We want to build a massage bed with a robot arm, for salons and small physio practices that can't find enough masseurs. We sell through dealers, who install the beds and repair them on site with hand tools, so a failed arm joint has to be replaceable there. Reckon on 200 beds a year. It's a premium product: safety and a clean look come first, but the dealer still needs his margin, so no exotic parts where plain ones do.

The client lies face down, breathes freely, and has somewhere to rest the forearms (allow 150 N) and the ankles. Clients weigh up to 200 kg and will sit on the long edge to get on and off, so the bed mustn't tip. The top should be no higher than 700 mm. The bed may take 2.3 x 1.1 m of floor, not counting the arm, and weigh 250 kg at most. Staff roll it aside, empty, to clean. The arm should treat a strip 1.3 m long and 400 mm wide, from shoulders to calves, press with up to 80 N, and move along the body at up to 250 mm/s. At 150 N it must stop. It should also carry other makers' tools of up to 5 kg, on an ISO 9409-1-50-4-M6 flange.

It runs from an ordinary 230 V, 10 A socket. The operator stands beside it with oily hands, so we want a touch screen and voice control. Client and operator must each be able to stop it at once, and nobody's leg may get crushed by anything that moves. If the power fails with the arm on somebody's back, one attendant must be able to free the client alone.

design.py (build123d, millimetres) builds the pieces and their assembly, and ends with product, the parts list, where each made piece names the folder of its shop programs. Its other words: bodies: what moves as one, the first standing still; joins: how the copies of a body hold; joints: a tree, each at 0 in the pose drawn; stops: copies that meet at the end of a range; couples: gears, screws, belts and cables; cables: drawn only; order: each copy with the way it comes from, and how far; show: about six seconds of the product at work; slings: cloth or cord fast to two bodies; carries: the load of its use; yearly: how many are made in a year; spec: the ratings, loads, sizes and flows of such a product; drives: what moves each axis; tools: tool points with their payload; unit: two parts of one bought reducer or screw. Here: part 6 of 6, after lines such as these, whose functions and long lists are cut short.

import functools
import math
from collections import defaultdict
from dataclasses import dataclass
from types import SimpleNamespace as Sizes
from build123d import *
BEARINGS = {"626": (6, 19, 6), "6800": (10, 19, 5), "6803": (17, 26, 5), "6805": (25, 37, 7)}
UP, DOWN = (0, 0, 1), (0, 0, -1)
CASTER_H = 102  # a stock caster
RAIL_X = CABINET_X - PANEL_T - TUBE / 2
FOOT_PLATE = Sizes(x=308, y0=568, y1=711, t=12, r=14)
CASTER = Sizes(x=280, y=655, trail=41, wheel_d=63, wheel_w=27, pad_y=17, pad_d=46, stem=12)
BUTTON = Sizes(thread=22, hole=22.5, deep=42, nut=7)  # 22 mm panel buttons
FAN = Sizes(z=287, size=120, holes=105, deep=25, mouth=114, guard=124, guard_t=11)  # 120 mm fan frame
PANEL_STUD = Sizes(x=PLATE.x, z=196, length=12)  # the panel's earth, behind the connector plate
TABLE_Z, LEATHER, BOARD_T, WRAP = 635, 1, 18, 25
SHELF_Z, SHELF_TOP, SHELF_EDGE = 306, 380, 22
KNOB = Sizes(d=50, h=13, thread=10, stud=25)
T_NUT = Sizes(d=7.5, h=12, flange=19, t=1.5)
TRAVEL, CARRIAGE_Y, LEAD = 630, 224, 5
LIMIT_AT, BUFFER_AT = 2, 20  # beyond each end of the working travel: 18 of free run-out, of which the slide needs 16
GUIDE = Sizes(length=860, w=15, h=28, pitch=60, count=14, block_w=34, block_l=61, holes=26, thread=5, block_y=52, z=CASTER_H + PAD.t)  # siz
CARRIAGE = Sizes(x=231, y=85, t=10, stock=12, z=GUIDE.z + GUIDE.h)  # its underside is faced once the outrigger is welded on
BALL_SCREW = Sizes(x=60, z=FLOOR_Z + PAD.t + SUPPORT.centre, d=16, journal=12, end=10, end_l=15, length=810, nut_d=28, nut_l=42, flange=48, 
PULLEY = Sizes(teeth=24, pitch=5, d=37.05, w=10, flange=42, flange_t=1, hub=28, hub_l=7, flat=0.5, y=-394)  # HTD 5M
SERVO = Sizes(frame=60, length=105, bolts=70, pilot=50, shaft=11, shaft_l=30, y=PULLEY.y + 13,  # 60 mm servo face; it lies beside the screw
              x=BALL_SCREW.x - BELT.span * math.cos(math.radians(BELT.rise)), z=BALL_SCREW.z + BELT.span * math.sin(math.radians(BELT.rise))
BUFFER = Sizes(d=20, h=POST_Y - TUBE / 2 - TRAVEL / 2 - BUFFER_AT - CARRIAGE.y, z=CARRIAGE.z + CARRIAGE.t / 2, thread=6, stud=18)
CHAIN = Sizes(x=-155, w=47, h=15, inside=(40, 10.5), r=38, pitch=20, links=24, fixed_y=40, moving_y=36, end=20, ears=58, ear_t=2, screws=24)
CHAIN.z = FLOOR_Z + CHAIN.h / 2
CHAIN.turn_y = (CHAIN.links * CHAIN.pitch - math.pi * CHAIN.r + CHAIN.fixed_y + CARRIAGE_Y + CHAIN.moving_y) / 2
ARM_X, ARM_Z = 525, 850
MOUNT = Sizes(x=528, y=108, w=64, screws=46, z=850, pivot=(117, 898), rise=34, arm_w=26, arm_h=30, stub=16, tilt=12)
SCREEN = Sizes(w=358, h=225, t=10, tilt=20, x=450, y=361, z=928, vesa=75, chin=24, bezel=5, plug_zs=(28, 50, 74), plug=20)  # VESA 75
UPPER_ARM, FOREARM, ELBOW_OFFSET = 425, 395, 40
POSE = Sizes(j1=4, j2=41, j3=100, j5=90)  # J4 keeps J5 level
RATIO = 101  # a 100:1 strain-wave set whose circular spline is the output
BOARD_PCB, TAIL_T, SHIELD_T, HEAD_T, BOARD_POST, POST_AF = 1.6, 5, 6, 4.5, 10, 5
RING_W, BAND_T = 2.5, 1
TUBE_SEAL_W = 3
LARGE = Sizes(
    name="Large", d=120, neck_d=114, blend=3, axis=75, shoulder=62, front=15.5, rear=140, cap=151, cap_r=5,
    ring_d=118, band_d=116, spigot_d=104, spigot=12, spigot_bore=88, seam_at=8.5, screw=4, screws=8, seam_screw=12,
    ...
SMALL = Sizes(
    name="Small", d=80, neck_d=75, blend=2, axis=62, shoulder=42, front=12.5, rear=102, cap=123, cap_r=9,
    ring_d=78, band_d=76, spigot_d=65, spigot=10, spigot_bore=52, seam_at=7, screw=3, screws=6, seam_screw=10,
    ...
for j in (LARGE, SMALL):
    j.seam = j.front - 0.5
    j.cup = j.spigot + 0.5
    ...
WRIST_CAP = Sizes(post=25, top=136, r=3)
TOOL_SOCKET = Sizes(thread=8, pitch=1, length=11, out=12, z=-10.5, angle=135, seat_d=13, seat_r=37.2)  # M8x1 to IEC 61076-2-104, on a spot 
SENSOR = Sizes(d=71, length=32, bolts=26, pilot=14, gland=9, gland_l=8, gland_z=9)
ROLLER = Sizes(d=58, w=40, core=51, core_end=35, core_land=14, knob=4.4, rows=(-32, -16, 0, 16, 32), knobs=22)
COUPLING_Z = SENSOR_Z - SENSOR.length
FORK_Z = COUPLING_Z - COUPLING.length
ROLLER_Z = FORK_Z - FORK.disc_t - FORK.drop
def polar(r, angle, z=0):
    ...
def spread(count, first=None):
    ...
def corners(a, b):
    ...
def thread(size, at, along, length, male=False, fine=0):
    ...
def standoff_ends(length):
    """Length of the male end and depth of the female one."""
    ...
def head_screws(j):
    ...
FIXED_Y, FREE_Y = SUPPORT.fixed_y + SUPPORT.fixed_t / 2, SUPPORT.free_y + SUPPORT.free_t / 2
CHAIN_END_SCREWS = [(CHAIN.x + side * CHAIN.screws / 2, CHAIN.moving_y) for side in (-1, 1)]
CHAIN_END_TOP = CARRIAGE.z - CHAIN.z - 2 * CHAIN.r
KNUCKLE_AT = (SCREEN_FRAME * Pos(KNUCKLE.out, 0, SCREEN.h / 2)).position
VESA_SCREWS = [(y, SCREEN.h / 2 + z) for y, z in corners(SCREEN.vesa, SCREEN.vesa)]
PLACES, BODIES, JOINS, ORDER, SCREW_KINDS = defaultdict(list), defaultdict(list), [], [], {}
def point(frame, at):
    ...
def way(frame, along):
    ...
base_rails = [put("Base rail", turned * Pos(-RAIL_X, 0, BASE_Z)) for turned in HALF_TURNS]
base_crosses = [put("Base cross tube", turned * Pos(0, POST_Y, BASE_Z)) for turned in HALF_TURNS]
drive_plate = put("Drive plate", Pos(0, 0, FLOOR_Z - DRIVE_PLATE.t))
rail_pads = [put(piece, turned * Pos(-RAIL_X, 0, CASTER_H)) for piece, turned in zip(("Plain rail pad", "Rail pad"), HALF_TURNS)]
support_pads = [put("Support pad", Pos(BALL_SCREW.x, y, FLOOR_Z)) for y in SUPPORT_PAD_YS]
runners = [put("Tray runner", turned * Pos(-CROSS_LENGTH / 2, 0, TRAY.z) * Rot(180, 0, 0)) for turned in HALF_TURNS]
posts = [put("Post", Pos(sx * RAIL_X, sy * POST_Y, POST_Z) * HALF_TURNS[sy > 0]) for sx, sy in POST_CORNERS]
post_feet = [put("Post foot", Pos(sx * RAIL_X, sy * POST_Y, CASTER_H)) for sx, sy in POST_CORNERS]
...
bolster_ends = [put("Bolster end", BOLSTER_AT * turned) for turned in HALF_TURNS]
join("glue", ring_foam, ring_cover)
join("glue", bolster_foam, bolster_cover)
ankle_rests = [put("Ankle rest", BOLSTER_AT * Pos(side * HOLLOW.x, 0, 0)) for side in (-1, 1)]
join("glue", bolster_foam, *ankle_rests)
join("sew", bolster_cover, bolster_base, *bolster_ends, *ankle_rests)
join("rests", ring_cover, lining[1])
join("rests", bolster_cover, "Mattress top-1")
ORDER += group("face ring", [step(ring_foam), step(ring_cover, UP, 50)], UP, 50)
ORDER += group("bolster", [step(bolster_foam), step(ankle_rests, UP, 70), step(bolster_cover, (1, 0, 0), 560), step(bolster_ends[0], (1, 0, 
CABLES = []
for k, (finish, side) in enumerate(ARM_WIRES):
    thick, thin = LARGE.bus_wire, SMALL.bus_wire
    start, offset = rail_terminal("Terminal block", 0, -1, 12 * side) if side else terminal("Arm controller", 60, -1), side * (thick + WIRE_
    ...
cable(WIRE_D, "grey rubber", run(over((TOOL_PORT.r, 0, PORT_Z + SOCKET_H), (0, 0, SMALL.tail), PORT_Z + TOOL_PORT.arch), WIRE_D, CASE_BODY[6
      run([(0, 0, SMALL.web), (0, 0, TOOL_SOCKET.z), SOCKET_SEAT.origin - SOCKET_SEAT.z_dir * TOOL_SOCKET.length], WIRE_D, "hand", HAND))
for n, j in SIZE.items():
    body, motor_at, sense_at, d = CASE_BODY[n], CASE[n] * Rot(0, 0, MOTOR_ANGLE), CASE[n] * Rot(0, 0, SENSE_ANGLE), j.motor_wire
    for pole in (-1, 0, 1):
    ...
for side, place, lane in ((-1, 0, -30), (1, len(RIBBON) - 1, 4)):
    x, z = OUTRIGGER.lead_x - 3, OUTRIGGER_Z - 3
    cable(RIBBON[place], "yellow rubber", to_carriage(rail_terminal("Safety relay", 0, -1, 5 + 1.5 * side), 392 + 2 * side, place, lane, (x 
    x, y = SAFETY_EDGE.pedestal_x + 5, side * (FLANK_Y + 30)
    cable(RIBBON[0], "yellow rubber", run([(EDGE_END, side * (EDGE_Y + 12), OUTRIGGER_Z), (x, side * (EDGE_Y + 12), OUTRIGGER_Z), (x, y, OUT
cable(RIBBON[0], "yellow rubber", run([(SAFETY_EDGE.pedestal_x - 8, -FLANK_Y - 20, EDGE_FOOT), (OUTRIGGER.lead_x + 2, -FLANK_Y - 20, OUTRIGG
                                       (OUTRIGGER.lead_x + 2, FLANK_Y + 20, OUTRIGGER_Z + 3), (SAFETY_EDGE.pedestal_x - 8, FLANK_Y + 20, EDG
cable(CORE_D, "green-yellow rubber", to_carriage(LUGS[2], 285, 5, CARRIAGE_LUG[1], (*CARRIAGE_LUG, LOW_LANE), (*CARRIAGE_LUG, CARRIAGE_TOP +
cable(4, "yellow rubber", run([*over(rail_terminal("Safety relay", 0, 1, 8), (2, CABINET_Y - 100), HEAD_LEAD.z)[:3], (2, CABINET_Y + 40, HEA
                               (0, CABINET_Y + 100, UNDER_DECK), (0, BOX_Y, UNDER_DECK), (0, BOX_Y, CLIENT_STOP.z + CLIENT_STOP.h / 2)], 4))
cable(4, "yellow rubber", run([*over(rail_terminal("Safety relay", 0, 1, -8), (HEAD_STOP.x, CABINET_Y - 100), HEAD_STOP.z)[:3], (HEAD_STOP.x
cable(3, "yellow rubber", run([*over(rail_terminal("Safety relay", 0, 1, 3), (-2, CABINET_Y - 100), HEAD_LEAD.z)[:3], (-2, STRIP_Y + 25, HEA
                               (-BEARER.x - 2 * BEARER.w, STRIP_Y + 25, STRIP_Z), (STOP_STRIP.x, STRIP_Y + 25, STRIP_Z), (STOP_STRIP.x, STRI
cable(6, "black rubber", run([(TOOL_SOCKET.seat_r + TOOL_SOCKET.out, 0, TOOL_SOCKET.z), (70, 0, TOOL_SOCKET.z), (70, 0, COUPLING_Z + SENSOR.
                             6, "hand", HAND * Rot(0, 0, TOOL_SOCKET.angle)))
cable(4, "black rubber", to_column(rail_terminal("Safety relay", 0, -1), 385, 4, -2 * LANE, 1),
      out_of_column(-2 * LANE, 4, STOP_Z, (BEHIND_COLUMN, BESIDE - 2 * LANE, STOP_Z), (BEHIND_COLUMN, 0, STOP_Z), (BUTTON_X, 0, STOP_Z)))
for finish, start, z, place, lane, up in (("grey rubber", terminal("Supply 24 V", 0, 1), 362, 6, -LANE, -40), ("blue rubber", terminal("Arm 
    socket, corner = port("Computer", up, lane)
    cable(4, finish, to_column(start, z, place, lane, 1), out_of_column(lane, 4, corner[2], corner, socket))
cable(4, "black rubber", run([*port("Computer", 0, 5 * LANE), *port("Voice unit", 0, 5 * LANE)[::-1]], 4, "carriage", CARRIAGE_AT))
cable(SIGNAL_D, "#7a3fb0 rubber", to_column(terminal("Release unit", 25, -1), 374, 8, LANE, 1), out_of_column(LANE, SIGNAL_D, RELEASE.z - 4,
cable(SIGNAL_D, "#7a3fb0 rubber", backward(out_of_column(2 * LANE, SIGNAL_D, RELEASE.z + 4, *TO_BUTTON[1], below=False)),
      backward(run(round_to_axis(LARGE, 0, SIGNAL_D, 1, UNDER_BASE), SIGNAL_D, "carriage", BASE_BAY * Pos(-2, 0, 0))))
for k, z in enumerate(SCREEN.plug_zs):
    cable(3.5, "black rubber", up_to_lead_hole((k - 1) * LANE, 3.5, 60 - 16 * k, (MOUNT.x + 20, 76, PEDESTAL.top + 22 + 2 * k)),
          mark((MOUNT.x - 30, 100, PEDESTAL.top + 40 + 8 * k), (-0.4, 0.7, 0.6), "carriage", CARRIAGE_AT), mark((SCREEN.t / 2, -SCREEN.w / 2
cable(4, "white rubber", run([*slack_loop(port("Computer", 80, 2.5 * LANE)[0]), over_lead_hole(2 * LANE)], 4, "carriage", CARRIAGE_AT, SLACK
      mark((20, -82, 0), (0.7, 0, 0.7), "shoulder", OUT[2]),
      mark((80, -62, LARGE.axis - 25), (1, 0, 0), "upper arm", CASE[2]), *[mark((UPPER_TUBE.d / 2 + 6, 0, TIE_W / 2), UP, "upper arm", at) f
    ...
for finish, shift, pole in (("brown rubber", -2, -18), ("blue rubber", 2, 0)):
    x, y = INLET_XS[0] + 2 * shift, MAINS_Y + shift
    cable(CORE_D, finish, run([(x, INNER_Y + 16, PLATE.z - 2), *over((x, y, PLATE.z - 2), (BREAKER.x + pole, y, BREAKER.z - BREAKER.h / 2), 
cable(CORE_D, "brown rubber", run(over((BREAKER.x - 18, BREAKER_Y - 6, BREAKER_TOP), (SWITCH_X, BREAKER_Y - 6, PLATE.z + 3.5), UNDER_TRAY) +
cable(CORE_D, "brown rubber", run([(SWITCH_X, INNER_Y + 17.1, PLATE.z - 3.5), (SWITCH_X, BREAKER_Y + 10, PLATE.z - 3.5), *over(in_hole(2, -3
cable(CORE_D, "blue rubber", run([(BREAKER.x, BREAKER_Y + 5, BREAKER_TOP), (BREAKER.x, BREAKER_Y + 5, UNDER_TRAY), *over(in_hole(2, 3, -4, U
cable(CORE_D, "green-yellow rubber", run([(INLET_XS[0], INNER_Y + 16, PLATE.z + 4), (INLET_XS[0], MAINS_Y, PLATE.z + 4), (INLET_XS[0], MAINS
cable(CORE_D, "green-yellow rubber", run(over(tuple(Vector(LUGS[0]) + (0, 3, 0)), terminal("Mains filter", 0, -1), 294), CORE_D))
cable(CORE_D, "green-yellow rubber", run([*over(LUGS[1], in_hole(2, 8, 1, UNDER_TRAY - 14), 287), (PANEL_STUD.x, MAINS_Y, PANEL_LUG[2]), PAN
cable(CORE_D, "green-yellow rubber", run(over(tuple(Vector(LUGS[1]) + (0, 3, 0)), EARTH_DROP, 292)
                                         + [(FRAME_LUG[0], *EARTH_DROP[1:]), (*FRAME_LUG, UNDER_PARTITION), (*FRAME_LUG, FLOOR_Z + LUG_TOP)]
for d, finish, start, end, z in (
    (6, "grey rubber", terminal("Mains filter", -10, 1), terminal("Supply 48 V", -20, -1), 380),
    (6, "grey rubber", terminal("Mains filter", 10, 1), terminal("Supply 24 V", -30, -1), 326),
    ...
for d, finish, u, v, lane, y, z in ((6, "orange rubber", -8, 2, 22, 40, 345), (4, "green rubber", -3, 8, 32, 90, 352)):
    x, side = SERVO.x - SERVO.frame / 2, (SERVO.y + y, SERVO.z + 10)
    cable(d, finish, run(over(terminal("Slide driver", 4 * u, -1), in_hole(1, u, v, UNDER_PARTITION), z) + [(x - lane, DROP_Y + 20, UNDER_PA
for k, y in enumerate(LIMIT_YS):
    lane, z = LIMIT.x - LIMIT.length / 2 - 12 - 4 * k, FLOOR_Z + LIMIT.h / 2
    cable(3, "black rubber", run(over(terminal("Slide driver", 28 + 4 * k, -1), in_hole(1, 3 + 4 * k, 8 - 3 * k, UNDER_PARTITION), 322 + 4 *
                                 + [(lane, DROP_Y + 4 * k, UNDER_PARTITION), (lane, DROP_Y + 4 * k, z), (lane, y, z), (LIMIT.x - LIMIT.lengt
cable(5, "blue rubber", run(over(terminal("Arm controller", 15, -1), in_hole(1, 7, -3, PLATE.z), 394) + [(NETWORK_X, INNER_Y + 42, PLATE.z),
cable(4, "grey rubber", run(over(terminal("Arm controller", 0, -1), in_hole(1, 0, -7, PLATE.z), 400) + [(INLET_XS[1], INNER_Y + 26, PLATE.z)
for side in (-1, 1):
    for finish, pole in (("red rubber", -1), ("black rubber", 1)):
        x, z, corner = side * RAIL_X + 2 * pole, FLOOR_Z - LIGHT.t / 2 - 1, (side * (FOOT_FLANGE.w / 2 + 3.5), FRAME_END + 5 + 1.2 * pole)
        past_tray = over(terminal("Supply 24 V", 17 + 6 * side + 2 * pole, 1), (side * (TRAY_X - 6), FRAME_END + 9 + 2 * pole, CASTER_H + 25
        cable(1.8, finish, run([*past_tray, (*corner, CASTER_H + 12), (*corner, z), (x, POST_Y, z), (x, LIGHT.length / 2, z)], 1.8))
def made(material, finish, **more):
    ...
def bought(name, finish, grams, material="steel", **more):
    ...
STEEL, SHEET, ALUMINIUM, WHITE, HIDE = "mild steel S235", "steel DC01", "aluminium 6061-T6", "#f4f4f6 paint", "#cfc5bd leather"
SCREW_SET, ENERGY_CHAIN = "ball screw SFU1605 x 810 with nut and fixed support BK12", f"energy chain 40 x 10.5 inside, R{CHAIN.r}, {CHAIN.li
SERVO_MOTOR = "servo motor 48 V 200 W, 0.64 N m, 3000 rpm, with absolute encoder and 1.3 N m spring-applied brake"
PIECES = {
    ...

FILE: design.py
    **{name: {"bought": f"{standard} M{size}x{length}"} for name, (standard, size, length) in SCREW_KINDS.items()},
    **{f"Bearing {number} {ring} ring": {"bought": f"BEARING {number}"} for number in BEARINGS for ring in ("inner", "outer")},
    "Dowel": {"bought": "ISO2338 6x12"},
    "Washer": {"bought": "ISO7089 M6"},
    "Clinch nut": {"bought": "CLINCH M4"},
    "Earth stud": {"bought": f"STUD M4x{PANEL_STUD.length}"},
    "Nut M4": {"bought": "ISO4032 M4"},
    "Insert": {"bought": "INSERT M3x6"},
    "T-nut": bought("T-nut for wood, M6", "zinc steel", 5, threads=[thread(6, (0, 0, 0), DOWN, T_NUT.h)]),
    "Star knob": bought("star knob DIN 6336, cast iron, 50 with M10x25 stud", "black paint", 130, "cast iron", threads=[thread(KNOB.thread, (0, 0, 0), UP, KNOB.stud, True)]),
    "Buffer": bought("rubber buffer 20x15 with M6 stud", "black rubber", 11, "rubber", threads=[thread(BUFFER.thread, (0, 0, 0), DOWN, BUFFER.stud, True)]),
    "Limit switch": bought("flat inductive limit switch 24 V, senses all metals at 8 mm, break contact", "yellow plastic", 25, "PA6"),
    "Safety edge": bought("self-adhesive safety switching edge 35 x 55, 200 long, 30 overtravel, 24 V", "black rubber", 150, "rubber"),
    **{piece: bought("flat way-cover bellows 92 x 24 of coated cloth with stiffeners, 18 folds", "black plastic", 110, "fabric") for piece in ("Foot bellows", "Head bellows")},
    "Energy chain": bought(ENERGY_CHAIN, "black plastic", 130, "PA6-GF30"),
    "Energy chain end": bought(ENERGY_CHAIN, "black plastic", 14, "PA6-GF30", threads=[thread(4, (x - CHAIN.x, 0, CHAIN_END_TOP), DOWN, CHAIN_END_TOP - CHAIN.h / 2) for x, _ in CHAIN_END_SCREWS]),
    "Lead clamp": bought("strain relief clamp with rubber insert for leads side by side", "black plastic", 9, "PA6"),
    "Guide rail": bought("profile rail guide HGR15 x 860 with two HGH15CA blocks", "steel", 1250),
    "Guide block": bought("profile rail guide HGR15 x 860 with two HGH15CA blocks", "steel", 180, threads=[thread(4, (x, y, GUIDE.h), DOWN, GUIDE.thread) for x, y in corners(GUIDE.holes, GUIDE.holes)]),
    "Ball screw": bought(SCREW_SET, "steel", 1180),
    "Ball nut": bought(SCREW_SET, "steel", 190),
    "Drive support": bought(SCREW_SET, "blackened steel", 390),
    "End support": bought("floating bearing unit BF12", "blackened steel", 300),
    "Servo": bought(SERVO_MOTOR, "black paint", 1250, "aluminium"),
    "Servo shaft": bought(SERVO_MOTOR, "steel", 62),
    **{piece: bought(f"timing pulley HTD 5M, 24 teeth, for a 9 belt, bore {bore}", "aluminium", 40, "aluminium", threads=[thread(4, (PULLEY.hub / 2, 0, PULLEY.hub_l / 2), (-1, 0, 0), (PULLEY.hub - bore) / 2)])
       for piece, bore in (("Screw pulley", BALL_SCREW.end), ("Servo pulley", SERVO.shaft))},
    "Toothed belt": bought("toothed belt HTD 350-5M-9", "black rubber", 12, "rubber"),
    **{f"Caster {part}": bought("levelling caster, wheel 63, 102 high, M12 stem, 250 kg", finish, grams, material, **more) for part, finish, grams, material, more in (
        ("stem", "zinc steel", 150, "steel", {"threads": [thread(CASTER.stem, (0, 0, CASTER_H), UP, FOOT_PLATE.t, True)]}), ("fork", "#dedbd3 paint", 420, "aluminium", {}),
        ("wheel", "black plastic", 90, "PA6", {}), ("pad", "black plastic", 200, "steel", {}), ("thumbwheel", "#d8301c plastic", 20, "PA6", {}))},
    "Mains filter": bought("mains filter 250 V 10 A", "zinc steel", 200),
    "Supply 48 V": bought("enclosed power supply 230 V to 48 V 1500 W", "aluminium", 3000, "aluminium"),
    "Supply 24 V": bought("enclosed power supply 230 V to 24 V 150 W", "aluminium", 480, "aluminium"),
    "Slide driver": bought("servo driver 48 V 15 A with CAN, brake output, quick-stop and limit inputs", "black paint", 280, "aluminium"),
    "Release unit": bought("buffer battery module with charger, protection and fused output, 24 V in, 48 V 1 A out", "light grey paint", 700, "aluminium"),
    "Arm controller": bought("robot controller 24 V 20 W with CAN, network switch and braking clamp", "dark grey paint", 2100, "aluminium"),
    "Computer": bought("fanless computer 24 V 45 W", "black paint", 1300, "aluminium"),
    "Voice unit": bought("USB speakerphone module 5 V 5 W with microphone array", "black plastic", 250, "ABS"),
    "Mounting rail": bought("top-hat rail EN 60715 35x7.5, 240 long", "zinc steel", 80),
    "Safety relay": bought("two-channel safety relay 24 V 2 W with inputs for stop buttons and safety edges, and contacts delayed by 0.2 s", "yellow plastic", 190, "PA6"),
    "Contactor": bought("DC contactor 48 V 40 A, coil 24 V 3 W", "light grey plastic", 240, "PA6"),
    "Terminal block": bought("distribution terminal block 48 V with slow fuses, 15 A for the arm and 10 A for the slide", "grey plastic", 140, "PA6"),
    "Tray grommet": bought("open grommet for a 32 hole in 2 mm", "black rubber", 3, "rubber"),
    "Shell grommet": bought("open grommet for a 16 hole in 1.5 mm", "black rubber", 1, "rubber"),
    "Column grommet": bought("open grommet for a 25 hole in 4 mm", "black rubber", 2, "rubber"),
    "Earth lug": bought("ring terminal M4 for the protective earth", "tin", 2, "copper"),
    "Lock washer": bought("toothed lock washer DIN 6798 A, M4", "zinc steel", 0.2),
    "Bearer plug": bought("ribbed tube plug 40 x 40", "black plastic", 5, "HDPE"),
    "Outrigger plug": bought("ribbed tube plug 100 x 60", "white plastic", 19, "HDPE"),
    "Light strip": bought("self-adhesive LED strip 24 V 6 W in silicone, turquoise", "#38d8d8 plastic", 70, "silicone"),
    "Fan": bought("fan 120x25 24 V 3 W", "black plastic", 150, "PBT-GF30"),
    "Fan guard": bought("120 mm fan filter guard with mat", "#eeeef2 plastic", 50, "ABS", threads=[thread(4, (x, y, 0), UP, FAN.guard_t - 1.2) for x, y in corners(FAN.holes, FAN.holes)]),
    "Fan filter": bought("120 mm fan filter guard with mat", "#8e8a86 plastic", 3, "foam"),
    "Breaker": bought("two-pole circuit breaker with earth-leakage trip 230 V 10 A 30 mA", "#ececec plastic", 290, "PA6"),
    "Breaker lever": bought("two-pole circuit breaker with earth-leakage trip 230 V 10 A 30 mA", "#1c50c8 plastic", 4, "PA6"),
    **{piece: bought(f"round panel connector M16, {rating}", "#e6e2e0 plastic", 14, "PA6", threads=[thread(16, (0, 0, 0), DOWN, 16, True)])
       for piece, rating in (("Mains socket", "mains inlet with 3 shrouded pins, earth first, 250 V 10 A"), ("Handset socket", "5 poles, 24 V"))},
    "Network socket": bought("snap-in RJ45 panel coupler", "#d8d6d2 plastic", 8, "ABS"),
    "Power switch": {"bought": "SWITCH rocker", "finish": "#12984c plastic"},
    **{piece: bought(name, finish, grams, "PA6", threads=[thread(BUTTON.thread, (0, 0, 0), DOWN, BUTTON.deep, True)]) for piece, name, finish, grams in (
        ("Stop button", "emergency stop button 22 mm, two break contacts, 24 V", "red plastic", 55), ("Release button", "hold-to-run push button 22 mm, one make contact, 48 V 2 A", "blue plastic", 35))},
    "Stop strip": bought("self-adhesive stop strip 20 x 10, 1100 long, four-wire, 24 V", "red rubber", 190, "rubber"),
    **{piece: bought("control box with emergency stop button, two break contacts, 24 V", finish, grams, "PC") for piece, finish, grams in (
        ("Client stop box", "yellow plastic", 130), ("Client stop button", "red plastic", 12))},
    **{f"{size} power {half}": bought(f"keyed in-line {half} {kind}, 2 poles, 48 V {amps} A", "yellow plastic", grams, "PA6")
       for size, kind, amps, grams in (("Large", "XT60", 30, 4), ("Small", "XT30", 15, 1)) for half in ("socket", "plug")},
    **{f"Bus {half}": bought(f"keyed wire-to-wire {half} with friction lock, 3 poles at 1.25, 48 V 1 A", "white plastic", 0.3, "PA6") for half in ("socket", "plug")},
    "Stop button nut": bought("ring nut M22x1.5", "black plastic", 3, "PA6", threads=[thread(BUTTON.thread, (0, 0, 0), UP, BUTTON.nut)]),
    **{piece: bought("monitor arm with friction tilt hinge, VESA 75", finish, grams, "aluminium") for piece, finish, grams in (
        ("Screen base", "black paint", 210), ("Screen arm", "#e4e2e2 paint", 380), ("Cable channel", "black plastic", 25), ("Screen head", "black paint", 150))},
    "Screen": bought("touch monitor 15.6 inch 5 V 10 W", "#26262a paint", 650, "aluminium", threads=[thread(4, (SCREEN.t, y, z), (-1, 0, 0), 6.5) for y, z in VESA_SCREWS]),
    "Screen glass": bought("touch monitor 15.6 inch 5 V 10 W", "#050506 plastic", 170, "glass"),
    "Screen plug": bought("USB-C plug", "#8e78b4 plastic", 4, "PVC"),
    "Camera plug": bought("screw-locked USB-C plug", "black plastic", 4, "PVC"),
    **{piece: bought(f"cable tie {length} long with lead eye", "white plastic", 3, "PA6", flexible=True) for piece, length in (("Cable tie", 250), ("Long cable tie", 300))},
    "Tool socket": bought("M8 panel socket with plug, 4 poles, 30 V 3 A", "black plastic", 9, "brass", threads=[thread(TOOL_SOCKET.thread, (0, 0, 0), DOWN, TOOL_SOCKET.length, True, TOOL_SOCKET.pitch)]),
    "Force sensor": bought("six-axis force sensor 500 N 20 N m, 12 V 2 W, CAN", "chrome", 280, "aluminium", threads=[thread(4, polar(SENSOR.bolts / 2, a, COUPLING_Z), UP, 9) for a in spread(4, 0)]),
    "Depth camera": bought("USB depth camera 90x25x25, 5 V 2 W", "#f0f0f2 paint", 72, "aluminium"),
    **{f"Standoff {length}": bought(f"brass standoff M3 male-female {length} long", "brass", round(0.14 * length, 1), "brass",
                                    threads=[thread(3, (0, 0, 0), DOWN, standoff_ends(length)[0], True), thread(3, (0, 0, length), DOWN, standoff_ends(length)[1])])
       for length in (BOARD_POST, SMALL.cap_post, SMALL.post, LARGE.post, WRIST_CAP.post)},
}
for j, size, motor, brake_torque, grams in (
    (LARGE, 25, "94 x 20, 48 V 500 W, 1.6 N m, 3000 rpm", 2, dict(spline=200, flex=130, wave=190, inner=400, outer=380, stator=480, rotor=170, brake=250, disc=45, seal=16)),
    (SMALL, 14, "55 x 15, 48 V 120 W, 0.38 N m, 3000 rpm", 0.4, dict(spline=42, flex=36, wave=45, inner=110, outer=125, stator=130, rotor=45, brake=75, disc=14, seal=7)),
):
    gear, motor, holding = f"high-torque strain wave reducer unit size {size}, 100:1, with crossed roller bearing", f"frameless motor {motor}", f"spring-applied brake 48 V 6 W {brake_torque} N m"
    PIECES |= {f"{j.name} {piece}": entry for piece, entry in {
        "housing": made("aluminium A356", WHITE),
        "output flange": made(ALUMINIUM, "aluminium"),
        "cable tube": made(ALUMINIUM, "aluminium"),
        "rotor shaft": made("steel C45", "steel"),
        "end shield": made(ALUMINIUM, "aluminium"),
        "tail plate": made(ALUMINIUM, "aluminium"),
        "cap": made(ALUMINIUM, WHITE),
        "drive board": made("FR4", "green"),
        "circular spline": bought(gear, "steel", grams["spline"], threads=[thread(j.screw, polar(j.flange_bolts / 2, a, j.web), UP, j.spline) for a in spread(j.flange_count, 0)]),
        "flexspline": bought(gear, "steel", grams["flex"]),
        "wave generator": bought(gear, "steel", grams["wave"]),
        "output bearing inner ring": bought(gear, "steel", grams["inner"]),
        "output bearing outer ring": bought(gear, "steel", grams["outer"]),
        "stator": bought(motor, "copper", grams["stator"]),
        "rotor": bought(motor, "blackened steel", grams["rotor"]),
        "brake": bought(holding, "blackened steel", grams["brake"]),
        "brake disc": bought(holding, "steel", grams["disc"]),
        "motor encoder ring": bought(f"magnetic ring {j.encoder_d}, incremental", "blackened steel", j.encoder_d / 2),
        "output encoder ring": bought(f"magnetic ring {j.encoder_d}, 19-bit absolute", "blackened steel", j.encoder_d / 2),
        "motor encoder head": bought("incremental encoder read head 3.3 V", "black plastic", 2, "PA6", threads=[thread(3, at, UP, HEAD_T) for at in head_screws(j)]),
        "output encoder head": bought("absolute encoder read head 3.3 V with non-volatile turn counter", "black plastic", 2, "PA6"),
        "seam band": bought(f"flat elastic silicone band for d{j.band_d}, {j.seam - RING_W:g} x {BAND_T}", "#b4b6bc plastic", round(j.band_d * (j.seam - RING_W) * 0.0036, 1), "silicone"),
        "wire bush": bought(f"barbed nylon cable bush for a {j.tube_bore} hole", "white plastic", 0.2, "PA6"),
        "seal": bought("low-friction FKM rotary shaft lip seal {} x {} x {}".format(*j.seal), "black rubber", grams["seal"], "rubber"),
        "tube seal": bought(f"FKM shaft sealing ring G {j.tube_d} x {j.tube_seal} x {TUBE_SEAL_W}", "black rubber", 1, "rubber"),
    }.items()}
for name, entry in PIECES.items():
    if "bought" not in entry:
        entry["folder"] = name.lower().replace(" ", "_")

# Each axis: its name, what it stands on, what it moves, and its range about the pose as drawn.
# These are the joints' own ranges. On the bed the controller also keeps the arm off the screen (base within 140 degrees), the pedestal and the mattress,
# and winds the camera's lead no more than half a turn. With a tool heavier than the roller and its fork, it keeps the tool's centre within 821 mm of the base axis
# and the tool within 10 degrees of plumb
AXES = {
    1: ("base", "carriage", "shoulder", (-180 - POSE.j1, 180 - POSE.j1)),
    2: ("shoulder", "shoulder", "upper arm", (POSE.j2 - 90, POSE.j2 + 90)),
    3: ("elbow", "upper arm", "forearm", (-160 - POSE.j3, 160 - POSE.j3)),
    4: ("wrist 1", "forearm", "wrist 1", (-100 - J4, 100 - J4)),
    5: ("wrist 2", "wrist 1", "wrist 2", (-180 - POSE.j5, 180 - POSE.j5)),
    6: ("tool", "wrist 2", "hand", (-360, 360)),
}
TRAVEL_RANGE = tuple(side * (TRAVEL / 2 + BUFFER_AT) - CARRIAGE_Y for side in (-1, 1))


def hinge(name, on, moves, frame, at=(0, 0, 0), along=UP, **more):
    return {"name": name, "type": "hinge", "on": on, "moves": moves, "at": point(frame, at), "axis": way(frame, along), **more}


def reach_to(x, z):
    """Shoulder, elbow and wrist angles that hold the roller upright, its lowest point at x and z."""
    out = ARM_X - x - SMALL.axis - SMALL.shoulder
    up = z + SMALL.axis - ROLLER_Z + ROLLER.d / 2 - ARM_Z - LARGE.axis
    far = math.hypot(out, up)
    j3 = 180 - math.degrees(math.acos((UPPER_ARM**2 + FOREARM**2 - far**2) / (2 * UPPER_ARM * FOREARM)))
    j2 = math.degrees(math.acos((UPPER_ARM**2 + far**2 - FOREARM**2) / (2 * UPPER_ARM * far)) - math.atan2(out, up))
    return {"shoulder": round(POSE.j2 - j2, 1), "elbow": round(j3 - POSE.j3, 1), "wrist 1": round(j3 - j2 - 90 - J4, 1)}


product = {
    "name": "Robotic massage bed with six-axis arm",
    "yearly": 200,
    "pieces": PIECES,
    "bodies": dict(BODIES),
    "joins": JOINS,
    "joints": [
        {"name": "travel", "type": "slide", "on": "frame", "moves": "carriage", "at": [RAIL_X, CARRIAGE_Y, CARRIAGE.z], "axis": [0, 1, 0], "range": TRAVEL_RANGE},
        hinge("ball screw", "frame", "ball screw", SCREW_AT, (0, FIXED_Y, 0), (0, 1, 0)),
        hinge("servo", "frame", "servo", SERVO_AT, along=(0, 1, 0)),
        *[hinge(name, on, moves, CASE[n], (0, 0, SIZE[n].race_at + SIZE[n].race / 2), range=limits) for n, (name, on, moves, limits) in AXES.items()],
        *[hinge(f"J{n} rotor", CASE_BODY[n], f"J{n} rotor", CASE[n], (0, 0, SIZE[n].stator[0])) for n in AXES],
        hinge("roller", "hand", "roller", ROLLER_AT),
        hinge("screen tilt", "carriage", "screen", CARRIAGE_AT, KNUCKLE_AT, (0, 1, 0), range=(-MOUNT.tilt, MOUNT.tilt), holds_by=[screen_arm, screen_head]),
        *[hinge(name + " swivel", "frame", name, at, (0, 0, CASTER_H - 10)) for name, at in CASTERS],
        *[hinge(name + " wheel", name, name + " wheel", at, (0, -CASTER.trail, CASTER.wheel_d / 2), (1, 0, 0)) for name, at in CASTERS],
    ],
    "stops": [{"joint": "travel", "at": at, "between": [carriage_plate, buffer]} for at, buffer in zip(TRAVEL_RANGE, buffers[1:3])],
    "slings": [[cover, "frame", "carriage"] for cover in slot_covers],
    "couples": [
        {"follows": "ball screw", "drive": "travel", "ratio": -360 / LEAD, "between": [ball_screw, ball_nut], "unit": True},
        {"follows": "servo", "drive": "ball screw", "between": [servo_pulley, screw_pulley], "belt": belt},
        *[{"follows": f"J{n} rotor", "drive": name, "ratio": RATIO if moves == OUT_BODY[n] else -RATIO, "between": [PARTS[n].wave, PARTS[n].spline if moves == OUT_BODY[n] else PARTS[n].flexspline], "unit": True} for n, (name, _, moves, _) in AXES.items()],
    ],

    # Slide: 0.64 N m through the 1:1 belt on a 5 mm lead at 87% gives 700 N, and 3000 rpm 250 mm/s. On a stop signal it halts in 13 mm (20 ms, then 4 m/s2);
    # with the power gone its brake halts it in 16 mm (50 ms, then 1.3 N m on 1.1 kg cm2). The safety edges give 30 mm, and the buffers stand 18 beyond the limit switches.
    # Large joints: 1.6 N m x 101 at 80% gives 129 N m. Small ones: the motor gives 27 N m, of which the reducer bears 14 for long. The drives hold both peaks under the reducers' 204 and 36 N m.
    # At a friction of 0.15 the output flanges' screws hold 16 x 4.4 kN on r38.5 = 400 N m, and 8 x 2.5 kN on r22 = 66 N m.
    # The massage presses with 80 N at most, which with a drag of 0.2 asks 10 N m of wrist 1; 150 N is the fault load, at which the controller stops.
    "drives": [
        {"joint": "travel", "by": [servo, servo_shaft], "rated": 700, "peak": 2000, "speed": 250, "brake": True},
        *[{"joint": name, "by": [PARTS[n].stator, PARTS[n].rotor], "rated": 129 if n < 4 else 14, "peak": 157 if n < 4 else 28, "speed": 180, "brake": True} for n, (name, *_) in AXES.items()],
    ],
    "tools": [{"on": "Tool coupling-1", "at": point(HAND, (0, 0, FORK_Z)), "payload_kg": 5}],
    # Rails: 230 V 10 A from the inlet, through breaker, switch and filter, to both supplies; earth to its own stud on the tray, and from there to filter, frame, service panel and carriage.
    # 48 V 32 A, supply -> two contactors in series -> terminal block (6 mm2) -> the controller's braking clamp, the slide driver (5 A, 15 A for a moment) and, by the red and black wires, J1 to J6's boards.
    # The controller shares at most 15 A (720 W) among the joints, behind their slow 15 A fuse: enough for a large joint at its rated torque and full speed (12 A), or for all six at their rated torque and a massage's 30 degrees a second.
    # 24 V 6.5 A, supply -> arm controller, safety relay, release unit, fan, light strips and, with the network through the chain, the computer in the pedestal. That feeds screen, camera and voice unit by short USB leads.
    # Each joint's board drives its motor (three orange wires, sleeved where they pass the end shield; 16 A peak in a large winding, 4 A in a small one) and its brake (blue), and reads both encoders (yellow).
    # The white CAN pair joins the boards to the controller; the controller and the force sensor hold its two end resistors.
    # The slide driver feeds the servo and its brake (orange), and reads its encoder (green) and both limit switches (black). J6's board gives the force sensor the bus, and 12 V behind a 350 mA fuse (grey, then black).
    # Any of the three stop buttons (two contacts each), the stop strip, a safety edge or the controller opens the safety relay: all drives brake at once, and 0.2 s later both contactors drop and the seven brakes close.
    # Brake release: the release unit's battery -> the button on the pedestal -> a core of its own (violet) from board to board -> the coils of base and wrist (4 x 125 mA) -> 0 V. It needs no mains, relay or controller,
    # and diodes keep it off the motors' 48 V. Shoulder and elbow stay braked: the attendant holds the button with one hand, and with the other tips the roller up and swings the arm off the client.
    "cables": CABLES,
    "order": ORDER,
    "show": [
        {"move": {**reach_to(70, 900), "travel": 85, "base": -12}, "seconds": 1.5},
        {"move": reach_to(70, 820), "seconds": 0.6},
        {"move": {"travel": -200, "roller": -540, "base": 0}, "seconds": 1.4},
        {"move": {**reach_to(-90, 820), "tool": 90, "wrist 2": 20}, "seconds": 0.9},
        {"move": {**reach_to(60, 800), "travel": -400, "roller": -1000, "base": 14, "tool": -14, "wrist 2": -15}, "seconds": 1.4},
        {"move": {name: 0 for name in ("travel", "base", "shoulder", "elbow", "wrist 1", "wrist 2", "tool")}, "seconds": 1.8},
    ],
    # Tipping toward the arm: 229 kg stand at x 105, z 376. The bed is used parked on its pads (x 263), where it holds 355 N m against 116 for 2000 N on the mattress's very edge.
    # On its wheels, trailed inward (x 239), it holds 301 N m and leans 20 degrees: it is moved empty, with the arm folded. The arm stretched away from the bed takes 72 N m off both.
    # The pedestal is no seat: 1050 N on its top tip the parked bed.
    "carries": [{"on": ["Deck-1"], "newtons": 2000}],
    "spec": {
        "size": [None, 2100, None],
        "grams": 200000,
        "volts": 230,
        "watts": 1200,
        "loads": [{"on": fork, "newtons": 150, "way": [0, 0, 1], "at": point(HAND, (0, 0, ROLLER_Z))}, {"on": "Shelf board-1", "newtons": 150, "way": [0, 0, -1], "at": [0, 1080, SHELF_Z + BOARD_T]}],
    },
}
